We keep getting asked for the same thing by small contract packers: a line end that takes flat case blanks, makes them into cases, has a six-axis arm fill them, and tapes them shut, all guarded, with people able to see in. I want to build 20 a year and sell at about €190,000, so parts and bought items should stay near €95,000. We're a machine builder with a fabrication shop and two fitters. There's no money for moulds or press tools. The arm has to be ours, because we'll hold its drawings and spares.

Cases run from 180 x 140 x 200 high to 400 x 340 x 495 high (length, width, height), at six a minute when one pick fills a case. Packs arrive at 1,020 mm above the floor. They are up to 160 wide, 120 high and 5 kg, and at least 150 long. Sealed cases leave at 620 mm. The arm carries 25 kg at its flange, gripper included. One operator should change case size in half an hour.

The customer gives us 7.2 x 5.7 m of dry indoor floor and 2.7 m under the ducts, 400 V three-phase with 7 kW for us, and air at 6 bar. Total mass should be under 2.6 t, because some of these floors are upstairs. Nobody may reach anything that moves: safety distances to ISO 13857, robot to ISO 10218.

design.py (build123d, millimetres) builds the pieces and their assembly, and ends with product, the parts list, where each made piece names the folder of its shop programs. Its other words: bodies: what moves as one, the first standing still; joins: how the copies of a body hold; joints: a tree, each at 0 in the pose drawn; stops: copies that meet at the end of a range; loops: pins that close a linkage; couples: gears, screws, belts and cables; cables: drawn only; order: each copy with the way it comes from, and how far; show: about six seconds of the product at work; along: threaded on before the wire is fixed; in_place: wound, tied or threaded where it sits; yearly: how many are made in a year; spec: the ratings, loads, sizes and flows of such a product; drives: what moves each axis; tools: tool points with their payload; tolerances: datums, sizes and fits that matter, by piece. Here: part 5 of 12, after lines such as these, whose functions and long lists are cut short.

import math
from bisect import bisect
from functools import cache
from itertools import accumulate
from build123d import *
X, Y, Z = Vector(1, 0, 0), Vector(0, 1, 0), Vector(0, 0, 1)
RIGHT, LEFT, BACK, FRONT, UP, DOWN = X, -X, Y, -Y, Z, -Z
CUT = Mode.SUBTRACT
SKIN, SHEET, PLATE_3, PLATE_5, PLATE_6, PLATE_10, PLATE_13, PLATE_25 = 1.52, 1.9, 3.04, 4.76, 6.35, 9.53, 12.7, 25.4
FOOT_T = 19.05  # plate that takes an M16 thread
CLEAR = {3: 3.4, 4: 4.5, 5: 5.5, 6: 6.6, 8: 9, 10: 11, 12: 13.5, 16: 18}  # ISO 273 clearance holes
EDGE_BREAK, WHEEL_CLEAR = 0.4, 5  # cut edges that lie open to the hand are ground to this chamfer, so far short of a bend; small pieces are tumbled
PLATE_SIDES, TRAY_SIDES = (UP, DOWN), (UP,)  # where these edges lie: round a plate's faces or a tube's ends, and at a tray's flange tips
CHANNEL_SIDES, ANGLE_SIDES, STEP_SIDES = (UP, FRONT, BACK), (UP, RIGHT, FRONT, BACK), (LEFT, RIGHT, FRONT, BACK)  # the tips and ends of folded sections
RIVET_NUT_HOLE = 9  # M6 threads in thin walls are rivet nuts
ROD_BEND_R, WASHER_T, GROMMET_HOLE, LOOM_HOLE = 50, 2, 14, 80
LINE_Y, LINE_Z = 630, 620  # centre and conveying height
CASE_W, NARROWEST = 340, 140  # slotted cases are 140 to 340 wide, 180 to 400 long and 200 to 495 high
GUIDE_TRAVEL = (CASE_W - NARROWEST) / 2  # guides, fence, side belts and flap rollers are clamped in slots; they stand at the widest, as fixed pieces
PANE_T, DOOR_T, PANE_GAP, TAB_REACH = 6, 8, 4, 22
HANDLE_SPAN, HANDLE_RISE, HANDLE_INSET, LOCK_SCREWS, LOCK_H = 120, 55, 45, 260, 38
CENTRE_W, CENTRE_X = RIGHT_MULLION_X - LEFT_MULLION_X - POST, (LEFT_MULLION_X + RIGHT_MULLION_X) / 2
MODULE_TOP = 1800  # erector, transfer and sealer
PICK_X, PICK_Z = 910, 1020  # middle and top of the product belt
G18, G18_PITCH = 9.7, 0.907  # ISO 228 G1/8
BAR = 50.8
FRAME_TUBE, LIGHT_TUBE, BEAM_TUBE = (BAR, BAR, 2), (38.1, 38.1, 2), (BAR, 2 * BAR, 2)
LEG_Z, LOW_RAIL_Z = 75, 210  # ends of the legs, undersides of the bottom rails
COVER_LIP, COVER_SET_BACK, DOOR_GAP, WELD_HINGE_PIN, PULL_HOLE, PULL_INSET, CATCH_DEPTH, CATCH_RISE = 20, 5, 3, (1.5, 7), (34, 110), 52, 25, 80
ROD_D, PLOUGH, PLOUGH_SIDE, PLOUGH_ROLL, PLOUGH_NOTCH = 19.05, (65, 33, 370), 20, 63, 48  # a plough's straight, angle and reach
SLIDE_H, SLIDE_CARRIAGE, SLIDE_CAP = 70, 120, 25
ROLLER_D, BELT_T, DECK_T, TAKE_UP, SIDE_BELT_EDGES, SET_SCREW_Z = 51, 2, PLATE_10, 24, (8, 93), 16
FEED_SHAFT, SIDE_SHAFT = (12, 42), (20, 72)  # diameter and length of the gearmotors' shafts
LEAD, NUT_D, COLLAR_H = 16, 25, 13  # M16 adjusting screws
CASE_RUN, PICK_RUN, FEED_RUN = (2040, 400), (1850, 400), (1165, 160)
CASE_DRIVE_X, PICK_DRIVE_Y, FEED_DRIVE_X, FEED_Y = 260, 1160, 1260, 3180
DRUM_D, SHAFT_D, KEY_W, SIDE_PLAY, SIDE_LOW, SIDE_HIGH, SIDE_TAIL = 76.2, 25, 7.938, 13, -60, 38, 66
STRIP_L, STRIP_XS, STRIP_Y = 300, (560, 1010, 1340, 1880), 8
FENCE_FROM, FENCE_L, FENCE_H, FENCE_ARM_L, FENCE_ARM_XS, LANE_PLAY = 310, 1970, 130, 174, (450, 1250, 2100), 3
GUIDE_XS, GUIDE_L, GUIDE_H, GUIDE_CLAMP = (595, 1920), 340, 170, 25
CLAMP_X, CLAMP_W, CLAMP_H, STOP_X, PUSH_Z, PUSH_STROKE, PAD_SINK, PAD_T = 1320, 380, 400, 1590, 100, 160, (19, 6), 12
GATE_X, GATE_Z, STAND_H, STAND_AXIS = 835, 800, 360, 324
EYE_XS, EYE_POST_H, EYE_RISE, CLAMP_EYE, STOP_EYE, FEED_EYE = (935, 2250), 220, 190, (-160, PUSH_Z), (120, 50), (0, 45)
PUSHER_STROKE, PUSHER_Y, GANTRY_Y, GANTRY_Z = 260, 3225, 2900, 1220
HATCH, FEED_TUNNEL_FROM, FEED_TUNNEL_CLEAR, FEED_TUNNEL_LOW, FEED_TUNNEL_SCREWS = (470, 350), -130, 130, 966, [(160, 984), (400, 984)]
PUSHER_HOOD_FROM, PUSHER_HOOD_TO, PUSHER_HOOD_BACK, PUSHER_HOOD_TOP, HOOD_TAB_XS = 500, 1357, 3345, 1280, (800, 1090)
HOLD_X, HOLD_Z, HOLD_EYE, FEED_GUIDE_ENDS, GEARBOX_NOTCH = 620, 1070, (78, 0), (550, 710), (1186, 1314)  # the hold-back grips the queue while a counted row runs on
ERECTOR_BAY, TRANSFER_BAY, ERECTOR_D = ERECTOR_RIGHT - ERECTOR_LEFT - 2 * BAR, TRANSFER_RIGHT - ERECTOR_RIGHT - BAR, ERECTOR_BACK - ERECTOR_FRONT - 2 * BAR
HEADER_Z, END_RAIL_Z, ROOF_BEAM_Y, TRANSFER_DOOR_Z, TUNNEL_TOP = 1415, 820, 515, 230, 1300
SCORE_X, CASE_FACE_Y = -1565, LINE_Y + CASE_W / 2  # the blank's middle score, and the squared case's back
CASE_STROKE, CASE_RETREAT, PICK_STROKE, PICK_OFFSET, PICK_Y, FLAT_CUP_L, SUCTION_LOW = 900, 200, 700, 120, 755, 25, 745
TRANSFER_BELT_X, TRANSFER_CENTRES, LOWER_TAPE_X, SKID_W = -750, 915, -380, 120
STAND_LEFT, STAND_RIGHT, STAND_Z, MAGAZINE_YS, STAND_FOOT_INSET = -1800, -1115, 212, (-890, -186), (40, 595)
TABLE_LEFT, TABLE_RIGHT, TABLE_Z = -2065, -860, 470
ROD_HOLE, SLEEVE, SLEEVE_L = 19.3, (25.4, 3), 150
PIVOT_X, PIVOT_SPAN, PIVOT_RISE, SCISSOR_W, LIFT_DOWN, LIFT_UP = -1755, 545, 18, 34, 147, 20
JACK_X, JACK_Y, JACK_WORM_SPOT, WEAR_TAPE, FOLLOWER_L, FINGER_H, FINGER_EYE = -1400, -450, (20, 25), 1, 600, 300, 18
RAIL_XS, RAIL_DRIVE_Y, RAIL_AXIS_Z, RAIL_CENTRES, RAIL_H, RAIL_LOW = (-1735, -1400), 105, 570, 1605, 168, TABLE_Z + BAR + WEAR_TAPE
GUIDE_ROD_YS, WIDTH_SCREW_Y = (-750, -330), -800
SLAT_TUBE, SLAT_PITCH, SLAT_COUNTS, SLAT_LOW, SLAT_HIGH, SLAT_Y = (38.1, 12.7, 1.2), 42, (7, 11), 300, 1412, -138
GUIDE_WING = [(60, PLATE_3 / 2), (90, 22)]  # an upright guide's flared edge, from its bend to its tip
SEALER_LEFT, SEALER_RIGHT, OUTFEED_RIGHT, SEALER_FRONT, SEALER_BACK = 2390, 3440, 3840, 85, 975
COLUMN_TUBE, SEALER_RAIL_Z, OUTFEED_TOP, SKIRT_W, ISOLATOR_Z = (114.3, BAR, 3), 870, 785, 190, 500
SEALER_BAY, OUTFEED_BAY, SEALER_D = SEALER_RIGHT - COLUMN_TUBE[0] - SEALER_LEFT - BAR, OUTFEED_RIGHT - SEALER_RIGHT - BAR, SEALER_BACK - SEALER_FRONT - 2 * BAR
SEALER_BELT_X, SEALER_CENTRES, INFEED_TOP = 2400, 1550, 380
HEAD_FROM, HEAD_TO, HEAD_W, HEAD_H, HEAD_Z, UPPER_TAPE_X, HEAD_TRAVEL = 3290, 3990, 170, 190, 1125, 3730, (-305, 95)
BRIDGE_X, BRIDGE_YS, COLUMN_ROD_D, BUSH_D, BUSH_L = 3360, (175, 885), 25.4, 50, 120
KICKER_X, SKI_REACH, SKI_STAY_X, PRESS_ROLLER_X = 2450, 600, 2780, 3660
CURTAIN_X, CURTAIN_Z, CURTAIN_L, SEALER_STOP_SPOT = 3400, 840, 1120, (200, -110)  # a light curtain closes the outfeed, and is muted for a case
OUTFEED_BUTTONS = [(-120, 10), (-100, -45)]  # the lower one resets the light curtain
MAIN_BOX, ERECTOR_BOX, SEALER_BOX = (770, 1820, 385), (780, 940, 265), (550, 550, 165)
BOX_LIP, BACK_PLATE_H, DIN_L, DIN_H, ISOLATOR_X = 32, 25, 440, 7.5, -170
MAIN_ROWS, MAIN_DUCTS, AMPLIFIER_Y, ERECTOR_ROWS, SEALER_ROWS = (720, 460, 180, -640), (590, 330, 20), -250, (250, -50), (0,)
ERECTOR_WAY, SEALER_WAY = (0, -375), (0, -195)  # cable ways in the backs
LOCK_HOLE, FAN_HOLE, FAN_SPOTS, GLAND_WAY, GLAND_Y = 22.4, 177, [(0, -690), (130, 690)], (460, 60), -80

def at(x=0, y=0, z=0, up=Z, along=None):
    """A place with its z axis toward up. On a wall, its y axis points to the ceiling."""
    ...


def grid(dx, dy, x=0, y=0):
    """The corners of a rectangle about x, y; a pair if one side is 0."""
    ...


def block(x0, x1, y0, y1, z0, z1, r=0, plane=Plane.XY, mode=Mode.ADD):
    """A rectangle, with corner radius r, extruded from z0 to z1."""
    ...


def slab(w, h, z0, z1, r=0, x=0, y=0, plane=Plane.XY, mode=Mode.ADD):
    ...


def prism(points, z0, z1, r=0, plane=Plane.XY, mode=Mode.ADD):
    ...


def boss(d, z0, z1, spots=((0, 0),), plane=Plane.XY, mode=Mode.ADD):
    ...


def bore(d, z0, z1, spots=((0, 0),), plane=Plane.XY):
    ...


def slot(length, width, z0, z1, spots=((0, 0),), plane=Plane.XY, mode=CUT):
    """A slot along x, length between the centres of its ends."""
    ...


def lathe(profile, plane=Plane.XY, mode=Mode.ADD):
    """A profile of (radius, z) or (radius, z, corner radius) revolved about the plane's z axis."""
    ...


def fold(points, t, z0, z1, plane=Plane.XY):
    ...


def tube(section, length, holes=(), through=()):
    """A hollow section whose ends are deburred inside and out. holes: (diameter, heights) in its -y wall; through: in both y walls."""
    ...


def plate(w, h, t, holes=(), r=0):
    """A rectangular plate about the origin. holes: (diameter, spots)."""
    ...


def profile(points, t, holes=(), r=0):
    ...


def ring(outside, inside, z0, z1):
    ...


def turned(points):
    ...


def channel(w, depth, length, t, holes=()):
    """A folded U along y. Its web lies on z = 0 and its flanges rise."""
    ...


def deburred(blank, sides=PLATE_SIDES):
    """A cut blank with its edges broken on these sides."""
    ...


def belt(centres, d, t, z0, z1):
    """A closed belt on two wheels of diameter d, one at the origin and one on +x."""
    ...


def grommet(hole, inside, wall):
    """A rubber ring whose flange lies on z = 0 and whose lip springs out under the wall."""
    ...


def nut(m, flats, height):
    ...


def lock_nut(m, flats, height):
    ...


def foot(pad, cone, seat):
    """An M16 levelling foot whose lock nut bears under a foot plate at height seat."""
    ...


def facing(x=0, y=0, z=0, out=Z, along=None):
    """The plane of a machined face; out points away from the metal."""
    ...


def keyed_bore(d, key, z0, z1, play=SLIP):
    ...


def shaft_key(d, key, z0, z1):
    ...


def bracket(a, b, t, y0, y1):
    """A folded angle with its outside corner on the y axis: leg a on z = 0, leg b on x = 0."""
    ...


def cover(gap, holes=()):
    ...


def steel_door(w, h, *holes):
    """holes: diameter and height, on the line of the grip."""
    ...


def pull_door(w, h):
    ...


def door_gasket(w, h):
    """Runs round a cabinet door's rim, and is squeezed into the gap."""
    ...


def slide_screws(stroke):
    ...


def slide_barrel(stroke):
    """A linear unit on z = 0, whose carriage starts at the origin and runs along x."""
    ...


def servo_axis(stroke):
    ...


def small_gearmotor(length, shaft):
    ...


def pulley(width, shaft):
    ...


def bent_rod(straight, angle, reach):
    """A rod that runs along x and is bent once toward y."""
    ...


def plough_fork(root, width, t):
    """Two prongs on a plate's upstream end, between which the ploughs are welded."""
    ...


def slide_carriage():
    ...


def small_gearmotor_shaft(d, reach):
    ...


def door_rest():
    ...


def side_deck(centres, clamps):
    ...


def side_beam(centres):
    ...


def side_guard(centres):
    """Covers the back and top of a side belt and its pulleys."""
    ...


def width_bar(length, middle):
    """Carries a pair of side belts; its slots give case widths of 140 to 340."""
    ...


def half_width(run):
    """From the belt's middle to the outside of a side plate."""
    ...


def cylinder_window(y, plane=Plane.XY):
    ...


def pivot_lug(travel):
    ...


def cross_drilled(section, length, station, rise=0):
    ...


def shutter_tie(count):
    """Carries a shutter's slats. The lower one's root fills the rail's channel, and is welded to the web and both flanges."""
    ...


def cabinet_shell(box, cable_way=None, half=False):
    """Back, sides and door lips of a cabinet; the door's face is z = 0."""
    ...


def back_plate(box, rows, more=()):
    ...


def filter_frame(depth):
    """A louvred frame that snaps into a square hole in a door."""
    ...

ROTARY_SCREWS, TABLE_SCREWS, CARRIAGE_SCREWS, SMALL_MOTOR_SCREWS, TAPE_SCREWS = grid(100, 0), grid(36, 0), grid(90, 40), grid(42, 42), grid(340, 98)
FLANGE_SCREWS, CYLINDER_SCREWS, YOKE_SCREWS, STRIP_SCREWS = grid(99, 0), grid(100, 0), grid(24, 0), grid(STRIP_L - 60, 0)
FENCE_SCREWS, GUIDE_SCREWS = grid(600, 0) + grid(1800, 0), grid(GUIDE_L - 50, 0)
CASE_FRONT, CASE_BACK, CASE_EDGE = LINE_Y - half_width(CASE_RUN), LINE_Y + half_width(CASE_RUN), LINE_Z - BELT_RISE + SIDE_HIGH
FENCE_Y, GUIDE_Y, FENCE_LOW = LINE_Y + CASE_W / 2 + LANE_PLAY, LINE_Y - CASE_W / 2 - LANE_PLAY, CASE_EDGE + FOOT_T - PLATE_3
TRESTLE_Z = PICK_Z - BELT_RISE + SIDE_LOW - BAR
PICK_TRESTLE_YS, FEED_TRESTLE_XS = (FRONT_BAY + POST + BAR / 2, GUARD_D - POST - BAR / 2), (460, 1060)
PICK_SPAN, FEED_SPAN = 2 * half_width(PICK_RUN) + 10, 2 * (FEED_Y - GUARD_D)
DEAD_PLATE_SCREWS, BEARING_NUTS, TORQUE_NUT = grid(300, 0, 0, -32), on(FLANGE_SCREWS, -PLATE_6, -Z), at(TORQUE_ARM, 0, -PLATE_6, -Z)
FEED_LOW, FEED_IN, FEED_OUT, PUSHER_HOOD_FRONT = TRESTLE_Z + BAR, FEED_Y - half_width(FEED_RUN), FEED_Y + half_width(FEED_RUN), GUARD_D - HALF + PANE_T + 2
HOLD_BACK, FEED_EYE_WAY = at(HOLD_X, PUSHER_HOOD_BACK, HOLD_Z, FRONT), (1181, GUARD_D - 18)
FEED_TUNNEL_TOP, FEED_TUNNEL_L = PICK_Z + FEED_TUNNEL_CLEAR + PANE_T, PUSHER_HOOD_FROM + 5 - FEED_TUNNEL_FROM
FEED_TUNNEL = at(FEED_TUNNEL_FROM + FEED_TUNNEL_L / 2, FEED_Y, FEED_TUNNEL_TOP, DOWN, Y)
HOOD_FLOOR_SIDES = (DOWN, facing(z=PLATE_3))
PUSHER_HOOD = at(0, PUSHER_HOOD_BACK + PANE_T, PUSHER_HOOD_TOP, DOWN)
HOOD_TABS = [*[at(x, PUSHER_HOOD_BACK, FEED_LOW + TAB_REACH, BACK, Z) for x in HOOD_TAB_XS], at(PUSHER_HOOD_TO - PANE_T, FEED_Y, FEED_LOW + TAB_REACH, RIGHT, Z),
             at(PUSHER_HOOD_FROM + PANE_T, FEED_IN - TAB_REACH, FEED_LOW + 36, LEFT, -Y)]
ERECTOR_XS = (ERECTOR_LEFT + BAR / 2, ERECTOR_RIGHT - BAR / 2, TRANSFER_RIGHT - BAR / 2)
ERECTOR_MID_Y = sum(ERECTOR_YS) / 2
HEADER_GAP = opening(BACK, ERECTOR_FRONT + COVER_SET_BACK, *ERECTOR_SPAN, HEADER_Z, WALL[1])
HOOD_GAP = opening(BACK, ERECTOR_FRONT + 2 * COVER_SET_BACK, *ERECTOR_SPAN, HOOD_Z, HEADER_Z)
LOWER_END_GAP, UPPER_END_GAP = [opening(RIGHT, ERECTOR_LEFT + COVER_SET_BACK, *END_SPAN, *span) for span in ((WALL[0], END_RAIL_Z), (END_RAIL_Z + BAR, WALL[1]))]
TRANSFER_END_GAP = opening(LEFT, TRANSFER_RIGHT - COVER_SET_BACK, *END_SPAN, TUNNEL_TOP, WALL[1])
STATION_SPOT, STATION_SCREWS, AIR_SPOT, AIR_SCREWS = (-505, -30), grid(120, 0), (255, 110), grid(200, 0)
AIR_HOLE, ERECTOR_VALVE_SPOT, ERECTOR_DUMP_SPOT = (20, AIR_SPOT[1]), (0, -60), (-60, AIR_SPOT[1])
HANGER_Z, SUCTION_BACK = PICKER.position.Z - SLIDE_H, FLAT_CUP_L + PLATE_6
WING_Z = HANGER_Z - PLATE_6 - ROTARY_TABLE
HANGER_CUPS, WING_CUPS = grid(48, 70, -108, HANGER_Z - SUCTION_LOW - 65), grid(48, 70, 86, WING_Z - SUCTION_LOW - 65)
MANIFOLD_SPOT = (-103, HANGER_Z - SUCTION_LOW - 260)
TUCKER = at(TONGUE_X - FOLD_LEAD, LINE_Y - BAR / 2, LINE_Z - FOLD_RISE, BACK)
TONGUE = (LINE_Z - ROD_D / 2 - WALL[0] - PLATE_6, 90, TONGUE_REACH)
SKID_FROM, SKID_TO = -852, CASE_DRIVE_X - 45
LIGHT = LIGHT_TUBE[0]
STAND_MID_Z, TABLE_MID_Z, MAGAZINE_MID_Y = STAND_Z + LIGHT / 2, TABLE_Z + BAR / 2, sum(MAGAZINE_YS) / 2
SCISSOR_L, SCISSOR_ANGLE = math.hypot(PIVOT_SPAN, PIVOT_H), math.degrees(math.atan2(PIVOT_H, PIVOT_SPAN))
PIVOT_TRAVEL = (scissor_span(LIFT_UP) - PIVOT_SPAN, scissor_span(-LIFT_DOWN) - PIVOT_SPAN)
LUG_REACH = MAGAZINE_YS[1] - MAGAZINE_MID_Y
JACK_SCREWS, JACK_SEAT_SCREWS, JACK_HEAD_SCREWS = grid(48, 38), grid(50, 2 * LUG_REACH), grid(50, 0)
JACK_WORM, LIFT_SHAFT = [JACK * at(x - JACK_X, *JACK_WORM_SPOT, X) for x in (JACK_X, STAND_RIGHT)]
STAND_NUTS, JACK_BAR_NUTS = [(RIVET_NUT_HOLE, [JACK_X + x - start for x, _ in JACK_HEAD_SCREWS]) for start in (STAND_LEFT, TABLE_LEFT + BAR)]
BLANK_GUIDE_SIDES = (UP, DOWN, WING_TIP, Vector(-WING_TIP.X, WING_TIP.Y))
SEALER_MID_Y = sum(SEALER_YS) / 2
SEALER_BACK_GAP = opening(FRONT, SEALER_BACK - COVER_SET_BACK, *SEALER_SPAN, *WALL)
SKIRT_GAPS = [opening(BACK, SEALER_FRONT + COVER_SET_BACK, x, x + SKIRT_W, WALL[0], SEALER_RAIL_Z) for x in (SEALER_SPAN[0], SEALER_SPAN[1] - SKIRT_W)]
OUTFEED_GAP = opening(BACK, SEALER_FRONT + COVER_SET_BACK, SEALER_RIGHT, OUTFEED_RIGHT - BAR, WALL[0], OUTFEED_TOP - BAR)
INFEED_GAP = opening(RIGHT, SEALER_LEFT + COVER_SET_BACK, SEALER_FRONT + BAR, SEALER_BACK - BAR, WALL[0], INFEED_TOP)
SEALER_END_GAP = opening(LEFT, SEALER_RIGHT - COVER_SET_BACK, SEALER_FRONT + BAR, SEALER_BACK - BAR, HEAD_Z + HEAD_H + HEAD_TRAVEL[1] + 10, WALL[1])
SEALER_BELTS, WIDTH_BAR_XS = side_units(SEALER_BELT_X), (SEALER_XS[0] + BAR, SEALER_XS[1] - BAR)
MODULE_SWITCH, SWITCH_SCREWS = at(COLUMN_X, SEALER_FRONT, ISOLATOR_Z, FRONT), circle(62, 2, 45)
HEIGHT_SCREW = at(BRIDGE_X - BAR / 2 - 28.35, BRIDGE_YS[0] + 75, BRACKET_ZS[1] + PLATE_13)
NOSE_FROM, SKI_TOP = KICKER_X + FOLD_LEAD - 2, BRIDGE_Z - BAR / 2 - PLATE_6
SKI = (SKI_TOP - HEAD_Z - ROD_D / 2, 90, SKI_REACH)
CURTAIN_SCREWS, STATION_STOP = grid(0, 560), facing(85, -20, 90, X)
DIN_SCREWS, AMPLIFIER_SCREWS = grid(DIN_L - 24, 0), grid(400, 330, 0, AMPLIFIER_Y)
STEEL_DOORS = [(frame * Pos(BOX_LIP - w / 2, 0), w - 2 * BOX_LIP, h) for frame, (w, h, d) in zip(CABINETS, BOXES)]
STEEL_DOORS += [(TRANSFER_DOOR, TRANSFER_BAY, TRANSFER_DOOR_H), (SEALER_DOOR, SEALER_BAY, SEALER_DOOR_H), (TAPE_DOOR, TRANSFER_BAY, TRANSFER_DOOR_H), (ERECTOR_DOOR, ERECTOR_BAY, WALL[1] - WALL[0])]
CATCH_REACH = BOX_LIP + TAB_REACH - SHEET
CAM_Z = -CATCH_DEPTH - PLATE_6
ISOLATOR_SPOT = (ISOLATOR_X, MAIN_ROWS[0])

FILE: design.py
def make_weld_nut_m10():
    with BuildPart() as part:
        add(nut(10, 17, 8))
        add(ring(12.3, 10.5, -1.15, 0))
    return part.part


def make_gate_stand():
    return channel(140, 30, STAND_H, PLATE_3, [(7, [(x, STAND_AXIS - STAND_H / 2) for x, _ in ROTARY_SCREWS])])


def make_gate_boom():
    return profile(grid(60, 0, 0, -28) + grid(30, 0, 0, 290)[::-1], PLATE_6, [(7, TABLE_SCREWS)], r=10)  # holds the next empty case back


def make_sensor_post():
    return plate(50, EYE_POST_H, PLATE_6, [(12, [(0, EYE_RISE - EYE_POST_H / 2)])], r=3)


def make_fence_strip():
    return plate(FENCE_L, 38, 8, [(9, FENCE_SCREWS)], r=10)


def make_edge_strip():
    return plate(STRIP_L, 42, 8, [(7, STRIP_SCREWS)], r=4)


def make_front_guide():
    reach = GUIDE_Y - CASE_FRONT + GUIDE_CLAMP
    with BuildPart() as part:
        bracket(reach + GUIDE_TRAVEL + 18, GUIDE_H, PLATE_3, -GUIDE_L / 2, GUIDE_L / 2)
        slot(GUIDE_TRAVEL + 10, CLEAR[8], 0, PLATE_3, [(reach + GUIDE_TRAVEL / 2, y) for y, _ in GUIDE_SCREWS])
    return part.part


def make_guide_pad():
    return plate(GUIDE_L, 2 * (GUIDE_CLAMP + PLATE_6), PLATE_10, [(8, GUIDE_SCREWS)], r=3)


def make_clamp_plate():
    with BuildPart() as part:
        block(-CLAMP_W / 2, CLAMP_W / 2, 0, CLAMP_H, 0, PLATE_6)
        for w, h, y in ((120, 18, 165), (230, 56, 245), (130, 18, 345)):
            slab(w, h, 0, PLATE_6, 6, y=y, mode=CUT)
        bore(12, 0, PLATE_6, [CLAMP_EYE])
        cylinder_window(PUSH_Z)
    return part.part


def make_stop_plate():
    with BuildPart() as part:
        block(-68, 68, 0, PUSH_Z + 45, 0, PLATE_6)
        cylinder_window(PUSH_Z)
    return part.part


def make_guided_cylinder():
    with BuildPart() as part:
        slab(114, 44, -PUSH_STROKE - 50, 0, r=4)
        bore(25, -PUSH_STROKE - 30, -20)
        bore(10.1, -PUSH_STROKE - 50, 0, grid(48, 0))
        bore(10.1, -20, 0)
        bore(6, -14, 0, CYLINDER_SCREWS)
    return part.part


def make_cylinder_yoke():
    with BuildPart() as part:
        slab(70, 30, 8, 20, r=3)
        boss(10, -PUSH_STROKE - 48, 8, grid(48, 0))
        boss(10, -PUSH_STROKE - 20, 8)
        boss(24.9, -PUSH_STROKE - 30, -PUSH_STROKE - 20)
        bore(6, 8, 20, YOKE_SCREWS)
    return part.part


def make_push_pad():
    with BuildPart() as part:
        add(plate(130, 80, PAD_T, [(7, YOKE_SCREWS)], r=8))
        bore(PAD_SINK[0], PAD_T - PAD_SINK[1], PAD_T, YOKE_SCREWS)
    return part.part


def make_product_stop():
    return plate(2 * half_width(PICK_RUN), 150, PLATE_6, [(12, [STOP_EYE]), (8, DEAD_PLATE_SCREWS)], r=6)


def make_dead_plate():
    with BuildPart() as part:  # carries the product from the drum to the stop
        bracket(SIDE_TAIL - 27, 56, PLATE_6, -PICK_RUN[1] / 2, PICK_RUN[1] / 2)
        bore(6, 0, PLATE_6, [(x, 9 - y) for x, y in DEAD_PLATE_SCREWS], Plane.YZ)
    return part.part


def make_feed_stop():
    w = half_width(FEED_RUN)
    return profile([(-w, 0), (14 - w, 0), (14 - w, 6), (w - 14, 6), (w - 14, 0), (w, 0), (w, 70), (-w, 70)], PLATE_6, [(12, [FEED_EYE])])


def make_feed_guide():
    """Two more of these flats stay the operator box between its mullions."""
    return plate(CENTRE_W, 40, PLATE_6)


def feed_pan_blank():
    """Shuts the belt's nips off from below; its shelf is the floor of the tunnel's mouth."""
    t, w, tail, shelf = SHEET, half_width(FEED_RUN) - PLATE_6, FEED_DRIVE_X - FEED_RUN[0] - 55, PICK_Z - 1 - FEED_LOW
    with BuildPart() as part:
        fold([(FEED_DRIVE_X + SIDE_TAIL - 2, t / 2), (tail, t / 2), (tail, shelf), (FEED_TUNNEL_FROM, shelf)], t, -w, w, Plane.XZ)
    return part.part


def make_feed_pan():
    return deburred(feed_pan_blank(), STEP_SIDES)


def hood_floor_blank():
    """Its upstand carries the hold-back's cylinder and photocell."""
    t, back, left, right = PLATE_3, PUSHER_HOOD_BACK, HOLD_X - 100, HOLD_X + 100
    upstand = Plane(Pos(Z=t - FEED_LOW) * HOLD_BACK)
    with BuildPart() as part:
        block(PUSHER_HOOD_FROM, PUSHER_HOOD_TO, PUSHER_HOOD_FRONT, back + PANE_T, 0, t, r=3)
        slab(BAR + 2, FEED_SPAN + 2, 0, t, x=FEED_TRESTLE_XS[1], y=FEED_Y, mode=CUT)
        block(*GEARBOX_NOTCH, FEED_OUT + 32, back + 20, 0, t, r=5, mode=CUT)
        block(left - 4, right + 4, back - 4 * t, back + 20, 0, t, mode=CUT)
        bore(GROMMET_HOLE, 0, t, [FEED_EYE_WAY])
        fold([(back - 6 * t, t / 2), (back - t / 2, t / 2), (back - t / 2, upstand.origin.Z + 45)], t, left, right, Plane.YZ)
        cylinder_window(0, upstand)
        bore(12, 0, t, [HOLD_EYE], upstand)
    return part.part


def make_hood_floor():
    return deburred(hood_floor_blank(), HOOD_FLOOR_SIDES)


def make_feed_tunnel():
    width, middle = 2 * (half_width(FEED_RUN) + PANE_T), FEED_TUNNEL.position.X
    with BuildPart() as part:
        add(channel(width, FEED_TUNNEL_TOP - FEED_TUNNEL_LOW, FEED_TUNNEL_L, PANE_T))
        bore(8, -width, width, [(x - middle, FEED_TUNNEL_TOP - z) for x, z in FEED_TUNNEL_SCREWS], Plane.YZ)
        slab(44, 56, -width, width, 8, FEED_DRIVE_X - FEED_RUN[0] - middle, FEED_TUNNEL_TOP - FEED_TUNNEL_LOW, plane=Plane.YZ, mode=CUT)  # over the tail roller's screws
    return part.part

def make_pusher_hood():
    """A roof with two ends and a back, bent hot; the guard's rear panes are its fourth wall."""
    t, back = PANE_T, PUSHER_HOOD_BACK + PANE_T
    left, right, reach, depth = PUSHER_HOOD_FROM + t / 2, PUSHER_HOOD_TO - t / 2, back - PUSHER_HOOD_FRONT, PUSHER_HOOD_TOP - FEED_LOW - 1
    with BuildPart() as part:
        fold([(left, depth), (left, t / 2), (right, t / 2), (right, depth)], t, -reach, -3 * t, Plane.XZ)
        fold([(t / 2, depth), (t / 2, t / 2), (reach, t / 2)], t, PUSHER_HOOD_FROM + 3 * t, PUSHER_HOOD_TO - 3 * t, Plane.YZ)
        block(left - t, left + t, back - FEED_OUT - t - 1, back - FEED_IN + t + 1, PUSHER_HOOD_TOP - FEED_TUNNEL_TOP - 1, depth, mode=CUT)
        block(HOLD_X - 60, HOLD_X + HOLD_EYE[0] + 19, 0, t, PUSHER_HOOD_TOP - HOLD_Z - 25, depth, mode=CUT)
        block(*GEARBOX_NOTCH, 0, t, PUSHER_HOOD_TOP - PICK_Z - 14, depth, mode=CUT)
        for fixing in HOOD_TABS:
            bore(8, 0, t, plane=Plane(PUSHER_HOOD.inverse() * fixing))
    return part.part


def make_gantry_post():
    return tube(LIGHT_TUBE, GANTRY_Z + PLATE_13 - TRESTLE_Z - BAR)


def make_gantry_bar():
    """A second one backs the joint of the rear panes."""
    return tube(LIGHT_TUBE, 2 * (half_width(PICK_RUN) + LIGHT_TUBE[0]))


def make_gantry_plate():
    return plate(PUSHER_STROKE + 190, 100, PLATE_13, [(6, [(x - PUSHER_STROKE / 2, y) for x, y in slide_screws(PUSHER_STROKE)])], r=6)


def make_pusher_barrel():
    return slide_barrel(PUSHER_STROKE)


def make_pusher_carriage():
    return slide_carriage()


def make_pusher_blade():
    with BuildPart() as part:
        bracket(125, GANTRY_Z - SLIDE_H - PICK_Z - 8, PLATE_3, -185, 185)
        bore(7, 0, PLATE_3, [(x + 65, y) for x, y in CARRIAGE_SCREWS])
    return part.part


def make_frame_post():
    return tube(FRAME_TUBE, MODULE_TOP - LEG_Z)


def make_erector_rail():
    return tube(FRAME_TUBE, ERECTOR_BAY)


def make_transfer_rail():
    return tube(FRAME_TUBE, TRANSFER_BAY)


def make_erector_cross_rail():
    return tube(FRAME_TUBE, ERECTOR_D)


def erector_roof_blank():
    return plate(ERECTOR_BAY + 30, ERECTOR_D + 90, SKIN, r=3)


def make_erector_roof():
    return deburred(erector_roof_blank())


def make_header_panel():
    return cover(HEADER_GAP, [(7, grid(120, 0, *STATION_SPOT)), (20, [STATION_SPOT])])


def make_magazine_hood():
    return cover(HOOD_GAP)


def make_erector_back_panel():
    return pull_door(*STEEL_DOORS[6][1:])


def make_lower_end_panel():
    return cover(LOWER_END_GAP, [(7, grid(200, 0, *AIR_SPOT)), (7, grid(250, 0, *ERECTOR_VALVE_SPOT) + grid(70, 0, *ERECTOR_DUMP_SPOT)), (GROMMET_HOLE, [AIR_HOLE])])


def make_upper_end_panel():
    return cover(UPPER_END_GAP, [(LOOM_HOLE, [(100, -390)])])


def make_transfer_end_panel():
    return cover(TRANSFER_END_GAP)


def make_control_station():
    with BuildPart() as part:
        prism([(-100, 0), (100, 0), (100, 110), (-10, 195), (-100, 195)], -85, 85, r=5, plane=Plane.YZ)
        bore(6, 0, 12, STATION_SCREWS)
        bore(22, -48, 0, plane=STATION_STOP)
    return part.part


def make_air_service_unit():
    with BuildPart() as part:
        slab(400, 56, 0, 76, r=5)
        for x, low in ((-130, -150), (0, -110), (140, -90)):
            lathe([(0, low), (28, low, 12), (28, 0), (20, 0), (20, 70, 5), (0, 70)], facing(x, 0, 44, Y))
        boss(48, 76, 98)
        bore(6, 0, 14, AIR_SCREWS)
    return part.part


def make_slide_pad():
    return plate(50, 104, PLATE_10, [(6, grid(0, 78))], r=4)


def make_case_axis():
    return servo_axis(CASE_STROKE)


def make_case_axis_carriage():
    return slide_carriage()


def make_pick_axis():
    return servo_axis(PICK_STROKE)


def make_pick_axis_carriage():
    return slide_carriage()


def make_cross_beam():
    with BuildPart() as part:
        block(-90, PICK_STROKE + 90, -58, 58, -PLATE_13, 0, r=6)
        bore(6, -PLATE_13, 0, slide_screws(PICK_STROKE))
        bore(7, -PLATE_13, 0, [(PICK_Y - ROOF_BEAM_Y + y, x) for x, y in CARRIAGE_SCREWS])
    return part.part


def make_suction_plate():
    with BuildPart() as part:
        bracket(140, HANGER_Z - SUCTION_LOW, PLATE_6, -152, -68)
        block(18, 66, -68, 68, 0, PLATE_6)
        bore(7, 0, PLATE_6, [(CASE_FACE_Y + SUCTION_BACK - PICK_Y + x, y - PICK_OFFSET) for x, y in CARRIAGE_SCREWS])
        bore(7, 0, PLATE_6, [(SUCTION_BACK, y) for y, _ in ROTARY_SCREWS])
        bore(G18, 0, PLATE_6, HANGER_CUPS + [MANIFOLD_SPOT], Plane.YZ)
    return part.part


def make_opening_plate():
    with BuildPart() as part:
        bracket(62, WING_Z - SUCTION_LOW, PLATE_6, 40, 140)
        block(18, 62, -30, 40, 0, PLATE_6)
        bore(7, 0, PLATE_6, [(SUCTION_BACK, y) for y, _ in TABLE_SCREWS])
        bore(G18, 0, PLATE_6, WING_CUPS, Plane.YZ)
    return part.part


def make_suction_rib():
    return profile([(0, 12), (12, 0), (55, 0), (55, 15), (18, 190), (18, 650), (0, 650)], PLATE_6)


def make_blank_cup():
    return turned([(2.5, -6), (G18 / 2, -6), (G18 / 2, 0), (9, 0), (9, 14), (22, FLAT_CUP_L), (19, FLAT_CUP_L), (2.5, 19)])


def make_vacuum_manifold():
    with BuildPart() as part:
        boss(G18, -6, 0)
        slab(80, 36, 0, 24, r=4)
    return part.part


def erector_width_bar_blank():
    return width_bar(ERECTOR_D, ERECTOR_MID_Y - LINE_Y)


def make_erector_width_bar():
    return deburred(erector_width_bar_blank(), CHANNEL_SIDES)


def make_transfer_skid():
    with BuildPart() as part:
        block(SKID_FROM - LOWER_TAPE_X, SKID_TO - LOWER_TAPE_X, -SKID_W / 2, SKID_W / 2, -DECK_T, 0)
        plough_fork(SKID_FROM - LOWER_TAPE_X, SKID_W, DECK_T)
        slab(350, 78, -DECK_T, 0, r=3, mode=CUT)
        bore(6, -DECK_T, 0, TAPE_SCREWS)
    return part.part


def make_tongue():
    return bent_rod(*TONGUE)  # folds the leading flap, and holds both short flaps up


def make_tucker_plate():
    return profile(grid(130, 0, 0, 33) + grid(130, 0, 0, LOW_RAIL_Z + 5 - TUCKER.position.Z)[::-1], PLATE_6, [(7, ROTARY_SCREWS)], r=5)


def make_transfer_belt_deck():
    return side_deck(TRANSFER_CENTRES, [x - TRANSFER_BELT_X for x in ERECTOR_XS[1:]])


def make_transfer_belt_beam():
    return side_beam(TRANSFER_CENTRES)


def make_transfer_belt_guard():
    return side_guard(TRANSFER_CENTRES)


def make_transfer_side_belt():
    return belt(TRANSFER_CENTRES, ROLLER_D, BELT_T, *SIDE_BELT_EDGES)


def make_stand_front_bar():
    with BuildPart() as part:
        add(tube(LIGHT_TUBE, STAND_RIGHT - STAND_LEFT, [STAND_NUTS]))
        with Locations(*[at(0, -LIGHT / 2, z, FRONT) for z in STAND_FOOT_INSET]):
            CounterSinkHole(CLEAR[16] / 2, CLEAR[16] / 2 + EDGE_BREAK, LIGHT / 2, 90)
    return part.part


def make_stand_side_bar():
    return cross_drilled(LIGHT_TUBE, 2 * LUG_REACH - LIGHT, LIFT_SHAFT.position.Y - MAGAZINE_YS[0] - LIGHT / 2, LIFT_SHAFT.position.Z - STAND_MID_Z)


def make_magazine_foot():
    return foot(90, 16, STAND_Z - FOOT_T)


def make_pivot_lug():
    return pivot_lug((0, 0))


def make_slotted_lug():
    return pivot_lug(PIVOT_TRAVEL)


def scissor_arm_blank():
    with BuildPart() as part:
        slot(SCISSOR_L, SCISSOR_W, 0, PLATE_10, mode=Mode.ADD)
        bore(ROD_D, 0, PLATE_10, grid(SCISSOR_L, 0))
        bore(ROD_HOLE, 0, PLATE_10)
    return part.part


def make_scissor_arm():
    return deburred(scissor_arm_blank())


def make_pivot_rod():
    return ring(ROD_D, 0, -LUG_REACH - 20, LUG_REACH + 20)


def make_rod_collar():
    return ring(34, ROD_D, 0, COLLAR_H)


def make_table_side_bar():
    return cross_drilled(FRAME_TUBE, 2 * LUG_REACH - BAR, WIDTH_SCREW_Y - MAGAZINE_YS[0] - BAR / 2)


def make_rail_guide_rod():
    return ring(ROD_D, 0, 0, TABLE_RIGHT - TABLE_LEFT - 2 * BAR)


def make_guide_sleeve():
    return ring(SLEEVE[0], SLEEVE[0] - 2 * SLEEVE[1], 0, SLEEVE_L)


def make_nut_lug():
    return profile([(-26, -26), (26, -26), (26, 28.35), (-26, 28.35)], PLATE_13, [(NUT_D, [(0, 0)])])


def make_rail_carrier():
    with BuildPart() as part:
        block(-26, GUIDE_ROD_YS[0] - WIDTH_SCREW_Y + 28, -26, RAIL_LOW - TABLE_MID_Z, -PLATE_13 / 2, PLATE_13 / 2)
        bore(SLEEVE[0], -10, 10, [(GUIDE_ROD_YS[0] - WIDTH_SCREW_Y, 0)])
        bore(NUT_D, -10, 10)
    return part.part


def make_wear_tape():
    return plate(TABLE_RIGHT - TABLE_LEFT - 2 * BAR, 40, WEAR_TAPE)  # the rails bear here, and the rods only guide them


def make_jack_bar():
    return tube(FRAME_TUBE, TABLE_RIGHT - TABLE_LEFT - 2 * BAR, [JACK_BAR_NUTS])


def jack_seat_blank():
    y = MAGAZINE_MID_Y - JACK_Y
    return channel(100, 45, 2 * LUG_REACH + LIGHT, PLATE_5, [(26, [(0, y)]), (7, JACK_SEAT_SCREWS + [(a, y + b) for a, b in JACK_SCREWS])])


def make_jack_seat():
    return deburred(jack_seat_blank(), CHANNEL_SIDES)


def make_jack_housing():
    top = TABLE_Z - LIFT_DOWN - 10 - STAND_Z
    with BuildPart() as part:
        block(-30, 30, -25, 42, 0, 50, r=3)
        boss(30, 50, top)
        bore(16.1, 0, top)
        bore(22.1, -20.05, 20.05, [JACK_WORM_SPOT], Plane.YZ)
        bore(9.1, 0, 30, [JACK_WORM_SPOT], Plane.YZ)
        bore(6, 0, 13, JACK_SCREWS)
    return part.part


def make_jack_worm():
    with BuildPart() as part:
        lathe([(0, -20), (11, -20), (11, 20), (4.5, 20), (4.5, 55), (0, 55)])
        shaft_key(9, 3, 39, 53)
    return part.part


def make_jack_spindle():
    end = TABLE_Z + LIFT_UP - STAND_Z
    with BuildPart() as part:
        add(plate(70, 36, 10, [(7, JACK_HEAD_SCREWS)], r=6))
        boss(16, 10, end)
        boss(22, end, end + 8)  # escape guard
    return part.part


def make_jack_coupling():
    with BuildPart() as part:
        boss(32, 0, 42)
        keyed_bore(9, 3, 0, 20, play=0)
        bore(LEAD, 20, 42)
    return part.part


def make_follower_foot():
    return plate(44, FOLLOWER_L, FOOT_T, r=3)  # rides on the belt behind the stack, and keeps it upright by its weight


def make_follower_post():
    return tube(LIGHT_TUBE, 400)


def make_finger_post():
    return plate(60, FINGER_H, PLATE_6, [(12, [(FINGER_EYE, 0)])])


def magazine_rail_blank():
    ends = grid(0, RAIL_CENTRES, RAIL_AXIS_Z - RAIL_LOW - RAIL_H / 2)
    with BuildPart() as part:
        add(channel(RAIL_H, 30, RAIL_CENTRES + 90, PLATE_3, [(CLEAR[5], [(x + a, y + b) for x, y in ends for a, b in SMALL_MOTOR_SCREWS])]))
        for x, y in ends:
            slab(13, 13 + TAKE_UP, 0, PLATE_3, 6, x, y, mode=CUT)  # tensions the belt
    return part.part


def make_magazine_rail():
    return deburred(magazine_rail_blank(), CHANNEL_SIDES)


def make_rail_bed():
    return tube(FRAME_TUBE, RAIL_CENTRES - 80)


def blank_guide_blank():
    with BuildPart() as part:
        fold([(-x, y) for x, y in GUIDE_WING[::-1]] + GUIDE_WING, PLATE_3, 0, 370)
    return part.part


def make_blank_guide():
    return deburred(blank_guide_blank(), BLANK_GUIDE_SIDES)


def make_retaining_finger():
    return plate(22, FINGER_H, PLATE_3, r=3)  # laps the first blank by 8


def make_shutter_slat():
    return tube(SLAT_TUBE, SLAT_HIGH - SLAT_LOW)


def make_short_shutter_tie():
    return shutter_tie(SLAT_COUNTS[0])


def make_long_shutter_tie():
    return shutter_tie(SLAT_COUNTS[1])


def make_lift_shaft():
    return ring(LEAD, 0, -260, 0)


def make_left_width_screw():
    return ring(LEAD, 0, -400, 0)


def make_long_screw():
    return ring(LEAD, 0, -620, 0)


def make_blank_feed_gearmotor():
    return small_gearmotor(95, FEED_SHAFT)


def make_blank_feed_motor_shaft():
    return small_gearmotor_shaft(*FEED_SHAFT)


def make_blank_feed_pulley():
    return pulley(45, FEED_SHAFT)


def make_blank_belt():
    return belt(RAIL_CENTRES, ROLLER_D, BELT_T, 9, 45)


def make_sealer_column():
    z = ISOLATOR_Z - LOW_RAIL_Z
    with BuildPart() as part:
        add(tube(COLUMN_TUBE, MODULE_TOP - LOW_RAIL_Z, through=[(GROMMET_HOLE, [z])]))
        bore(RIVET_NUT_HOLE, 0, BAR, [(x, z + y) for x, y in SWITCH_SCREWS], Plane.XZ)
    return part.part


def make_column_cap():
    return plate(COLUMN_TUBE[0] - 6, BAR - 6, PLATE_3, r=1.5)


def make_outfeed_front_leg():
    return tube(FRAME_TUBE, OUTFEED_TOP - LEG_Z)


def make_outfeed_rear_leg():
    return tube(FRAME_TUBE, LINE_Z - PLATE_6 - LEG_Z)


def make_sealer_rail():
    return tube(FRAME_TUBE, SEALER_BAY)


def make_outfeed_rail():
    return tube(FRAME_TUBE, OUTFEED_BAY)


def make_sealer_cross_rail():
    return tube(FRAME_TUBE, SEALER_D)


def make_sealer_back_panel():
    return cover(SEALER_BACK_GAP)


def make_sealer_end_panel():
    return cover(SEALER_END_GAP, [(22.4, [SEALER_STOP_SPOT])])


def make_sealer_skirt():
    return cover(SKIRT_GAPS[0])


def outfeed_panel_blank():
    return cover(OUTFEED_GAP, [(22.4, OUTFEED_BUTTONS)])


def make_outfeed_panel():
    return deburred(outfeed_panel_blank(), TRAY_SIDES)


def infeed_panel_blank():
    return cover(INFEED_GAP)


def make_infeed_panel():
    return deburred(infeed_panel_blank(), TRAY_SIDES)


def sealer_width_bar_blank():
    return width_bar(SEALER_D + 48, SEALER_MID_Y - LINE_Y)


def make_sealer_width_bar():
    return deburred(sealer_width_bar_blank(), CHANNEL_SIDES)


def sealer_skid_blank():
    return plate(1600, SKID_W, DECK_T, r=8)


def make_sealer_skid():
    return deburred(sealer_skid_blank())


def sealer_belt_deck_blank():
    return side_deck(SEALER_CENTRES, [x - SEALER_BELT_X for x in WIDTH_BAR_XS])


def make_sealer_belt_deck():
    return deburred(sealer_belt_deck_blank())


def make_sealer_belt_beam():
    return side_beam(SEALER_CENTRES)


def sealer_belt_guard_blank():
    return side_guard(SEALER_CENTRES)


def make_sealer_belt_guard():
    return deburred(sealer_belt_guard_blank(), ANGLE_SIDES)


def make_sealer_side_belt():
    return belt(SEALER_CENTRES, ROLLER_D, BELT_T, *SIDE_BELT_EDGES)


def make_rod_bracket():
    reach = BRIDGE_YS[0] - SEALER_FRONT - BAR
    return profile([(-28, -reach), (28, -reach), (28, 28), (-28, 28)], PLATE_13, [(COLUMN_ROD_D + 0.3, [(0, 0)])])


def make_screw_bracket():
    reach, screw = BRIDGE_YS[0] - SEALER_FRONT - BAR, (HEIGHT_SCREW.position.X - BRIDGE_X, 75)
    return profile([(-28, -reach), (28, -reach), (28, 40), (-30, 102), (-80, 102), (-80, 50)], PLATE_13, [(COLUMN_ROD_D + 0.3, [(0, 0)]), (LEAD + 0.3, [screw])])


def make_column_rod():
    return ring(COLUMN_ROD_D, 0, 0, 575)


def make_column_collar():
    return ring(44, COLUMN_ROD_D, 0, COLLAR_H)


def make_bridge_bush():
    """Its two ball bushings roll on the rod, so the head does not rack although it is lifted at one side. They are put in after welding."""
    return plate(BUSH_D, BUSH_D, BUSH_L, [(COLUMN_ROD_D + 0.1, [(0, 0)])], r=2)


def make_bridge_beam():
    return tube(BEAM_TUBE, BRIDGE_YS[1] - BRIDGE_YS[0] - BUSH_D)


def head_floor_blank():
    with BuildPart() as part:
        block(HEAD_FROM - UPPER_TAPE_X, HEAD_TO - UPPER_TAPE_X, -HEAD_W / 2, HEAD_W / 2, -PLATE_6, 0)
        plough_fork(HEAD_FROM - UPPER_TAPE_X, HEAD_W, PLATE_6)
        slab(56, CASE_W + ROLLER_D + 40, -PLATE_6, 0, 10, PRESS_ROLLER_X - UPPER_TAPE_X)
        slab(350, 78, -PLATE_6, 0, r=3, mode=CUT)
        bore(6, -PLATE_6, 0, TAPE_SCREWS)
        for spot in grid(0, CASE_W + ROLLER_D - GUIDE_TRAVEL, PRESS_ROLLER_X - UPPER_TAPE_X):
            slab(13, GUIDE_TRAVEL + 13, -PLATE_6, 0, 6, *spot, mode=CUT)
    return part.part


def make_head_floor():
    return deburred(head_floor_blank())


def head_side_blank():
    with BuildPart() as part:
        slab(HEAD_TO - HEAD_FROM, HEAD_H - PLATE_6, 0, PLATE_3)
        slab(28, 44, 0, PLATE_3, 12, 115, -15, mode=CUT)
    return part.part


def make_head_side():
    return deburred(head_side_blank())


def make_head_end():
    return plate(HEAD_W - 2 * PLATE_3, HEAD_H - PLATE_6, PLATE_3)


def make_head_nose():
    return tube(FRAME_TUBE, BRIDGE_X - BAR / 2 - NOSE_FROM)


def make_kicker_plate():
    return profile([(-150, -42), (65, -42), (65, 30), (-150, 30)], PLATE_6, [(7, ROTARY_SCREWS)], r=5)


def make_ski():
    return bent_rod(*SKI)  # folds the leading flap, and holds both short flaps down


def make_ski_stay():
    return plate(50, SKI_TOP - HEAD_Z - ROD_D, PLATE_10)


def make_module_switch():
    with BuildPart() as part:
        add(plate(60, 60, 26, [(CLEAR[6], SWITCH_SCREWS)], r=6))
        bore(11, 21, 26, SWITCH_SCREWS)
        boss(44, 26, 34)
        slab(10, 44, 34, 48, r=3)
    return part.part


def make_main_cabinet_half():
    return cabinet_shell(MAIN_BOX, half=True)


def make_erector_cabinet_shell():
    return cabinet_shell(ERECTOR_BOX, ERECTOR_WAY)


def make_sealer_cabinet_shell():
    return cabinet_shell(SEALER_BOX, SEALER_WAY)


def main_cabinet_top_blank():
    return plate(MAIN_BOX[0], MAIN_BOX[2], SHEET, r=4.75)


def make_main_cabinet_top():
    return deburred(main_cabinet_top_blank())


def main_cabinet_floor_blank():
    with BuildPart() as part:
        slab(MAIN_BOX[0], MAIN_BOX[2], 0, SHEET, r=4.75)
        slab(*GLAND_WAY, 0, SHEET, 20, y=GLAND_Y, mode=CUT)
    return part.part


def make_main_cabinet_floor():
    return deburred(main_cabinet_floor_blank())


def erector_cabinet_end_blank():
    return plate(ERECTOR_BOX[0], ERECTOR_BOX[2], SHEET, r=4.75)


def make_erector_cabinet_end():
    return deburred(erector_cabinet_end_blank())


def sealer_cabinet_end_blank():
    return plate(SEALER_BOX[0], SEALER_BOX[2], SHEET, r=4.75)


def make_sealer_cabinet_end():
    return deburred(sealer_cabinet_end_blank())


def make_main_back_plate():
    return back_plate(MAIN_BOX, MAIN_ROWS + MAIN_DUCTS, AMPLIFIER_SCREWS)


def make_erector_back_plate():
    return back_plate(ERECTOR_BOX, ERECTOR_ROWS)


def make_sealer_back_plate():
    return back_plate(SEALER_BOX, SEALER_ROWS)


def make_catch_tab():
    with BuildPart() as part:
        bracket(CATCH_REACH + 14, 45, PLATE_6, -20, 20)
        bore(6, 0, PLATE_6, [(CATCH_REACH, 0)])
    return part.part


def make_main_cabinet_door():
    with BuildPart() as part:
        add(steel_door(*STEEL_DOORS[0][1:], (LOCK_HOLE, CATCH_RISE)))
        bore(LOCK_HOLE, 0, SKIN, [(ISOLATOR_X, -ISOLATOR_SPOT[1])])
        for x, y in FAN_SPOTS:
            slab(FAN_HOLE, FAN_HOLE, 0, SKIN, 2, x, -y, mode=CUT)
    return part.part


def make_main_door_gasket():
    return door_gasket(*STEEL_DOORS[0][1:])


def make_erector_cabinet_door():
    return steel_door(*STEEL_DOORS[1][1:], (LOCK_HOLE, CATCH_RISE))


def make_erector_door_gasket():
    return door_gasket(*STEEL_DOORS[1][1:])


def make_sealer_cabinet_door():
    return steel_door(*STEEL_DOORS[2][1:], (LOCK_HOLE, CATCH_RISE))


def make_sealer_door_gasket():
    return door_gasket(*STEEL_DOORS[2][1:])


def transfer_door_blank():
    return pull_door(*STEEL_DOORS[3][1:])


def make_transfer_door():
    return deburred(transfer_door_blank(), TRAY_SIDES)


def make_sealer_door():
    return steel_door(*STEEL_DOORS[4][1:], (7, HANDLE_SPAN / 2), (7, -HANDLE_SPAN / 2))


def make_loom_grommet():
    with BuildPart() as part:
        add(grommet(LOOM_HOLE, 10, SHEET))
        slab(70, 15, -SHEET - 2, 2, r=4, mode=CUT)  # its lips close on the cables and grip them
    return part.part


def make_cable_gland_strip():
    w, h = GLAND_WAY
    with BuildPart() as part:
        slab(w + 16, h + 16, SHEET, SHEET + 4, r=28)
        slab(w, h, 0, SHEET, r=20)
        slab(w + 1.4, h + 1.4, -6, 0, r=20.7)
        slab(w - 24, 22, -6, SHEET + 4, r=4, mode=CUT)  # its lips close on the cables and grip them
    return part.part


def make_door_buffer():
    return door_rest()


def make_cam_lock_housing():
    with BuildPart() as part:
        lathe([(4.05, -18), (11, -18), (11, 0), (14, 0), (13, 4), (7.05, 4), (7.05, -8), (4.05, -8)])
        block(-2, 12, -2, 12, -18, -14.5, mode=CUT)  # a quarter turn
    return part.part


def make_cam_lock_spindle():
    with BuildPart() as part:
        lathe([(0, CAM_Z), (7, CAM_Z), (7, -18.1), (4, -18.1), (4, -7.95), (7, -7.95), (7, -4), (0, -4)])
        slab(7, 7, -4, 3)  # takes a square key
        block(0, 10, -2, 2, -18, -15)
        slab(8, 8, CAM_Z - 3.8, CAM_Z)
        bore(6, CAM_Z - 4, CAM_Z + 8)
    return part.part


def make_lock_cam():
    with BuildPart() as part:
        prism([(-9, -4), (9, -4), (9, -1.5), (4, 0), (-4, 0), (-9, -1.5)], 9, 40, plane=Plane.YZ)  # its ramps draw the door on to its buffer
        slab(18, 18, -4, 0)
        slab(8.05, 8.05, -4, 0, mode=CUT)
    return part.part


def make_isolator_handle():
    with BuildPart() as part:
        boss(22, -18, 0)
        slab(64, 64, 0, 12, r=6)
        slab(14, 56, 12, 36, r=4)
        bore(10, -18, -2)
    return part.part


def make_filter_fan():
    return filter_frame(90)


def make_outlet_filter():
    return filter_frame(24)


def make_earth_stud():
    return turned([(0, 0), (6, 0), (6, 2), (3, 2), (3, 12), (0, 12)])


def make_earth_lug():
    with BuildPart() as part:
        boss(12, 2, 4)
        block(-3, 3, -22, 0, 2, 4)
        block(-3, 3, -22, -11, 2, 8)
        bore(6.4, 2, 4)
    return part.part


def make_earth_nut():
    return lock_nut(6, 10, 5.2)
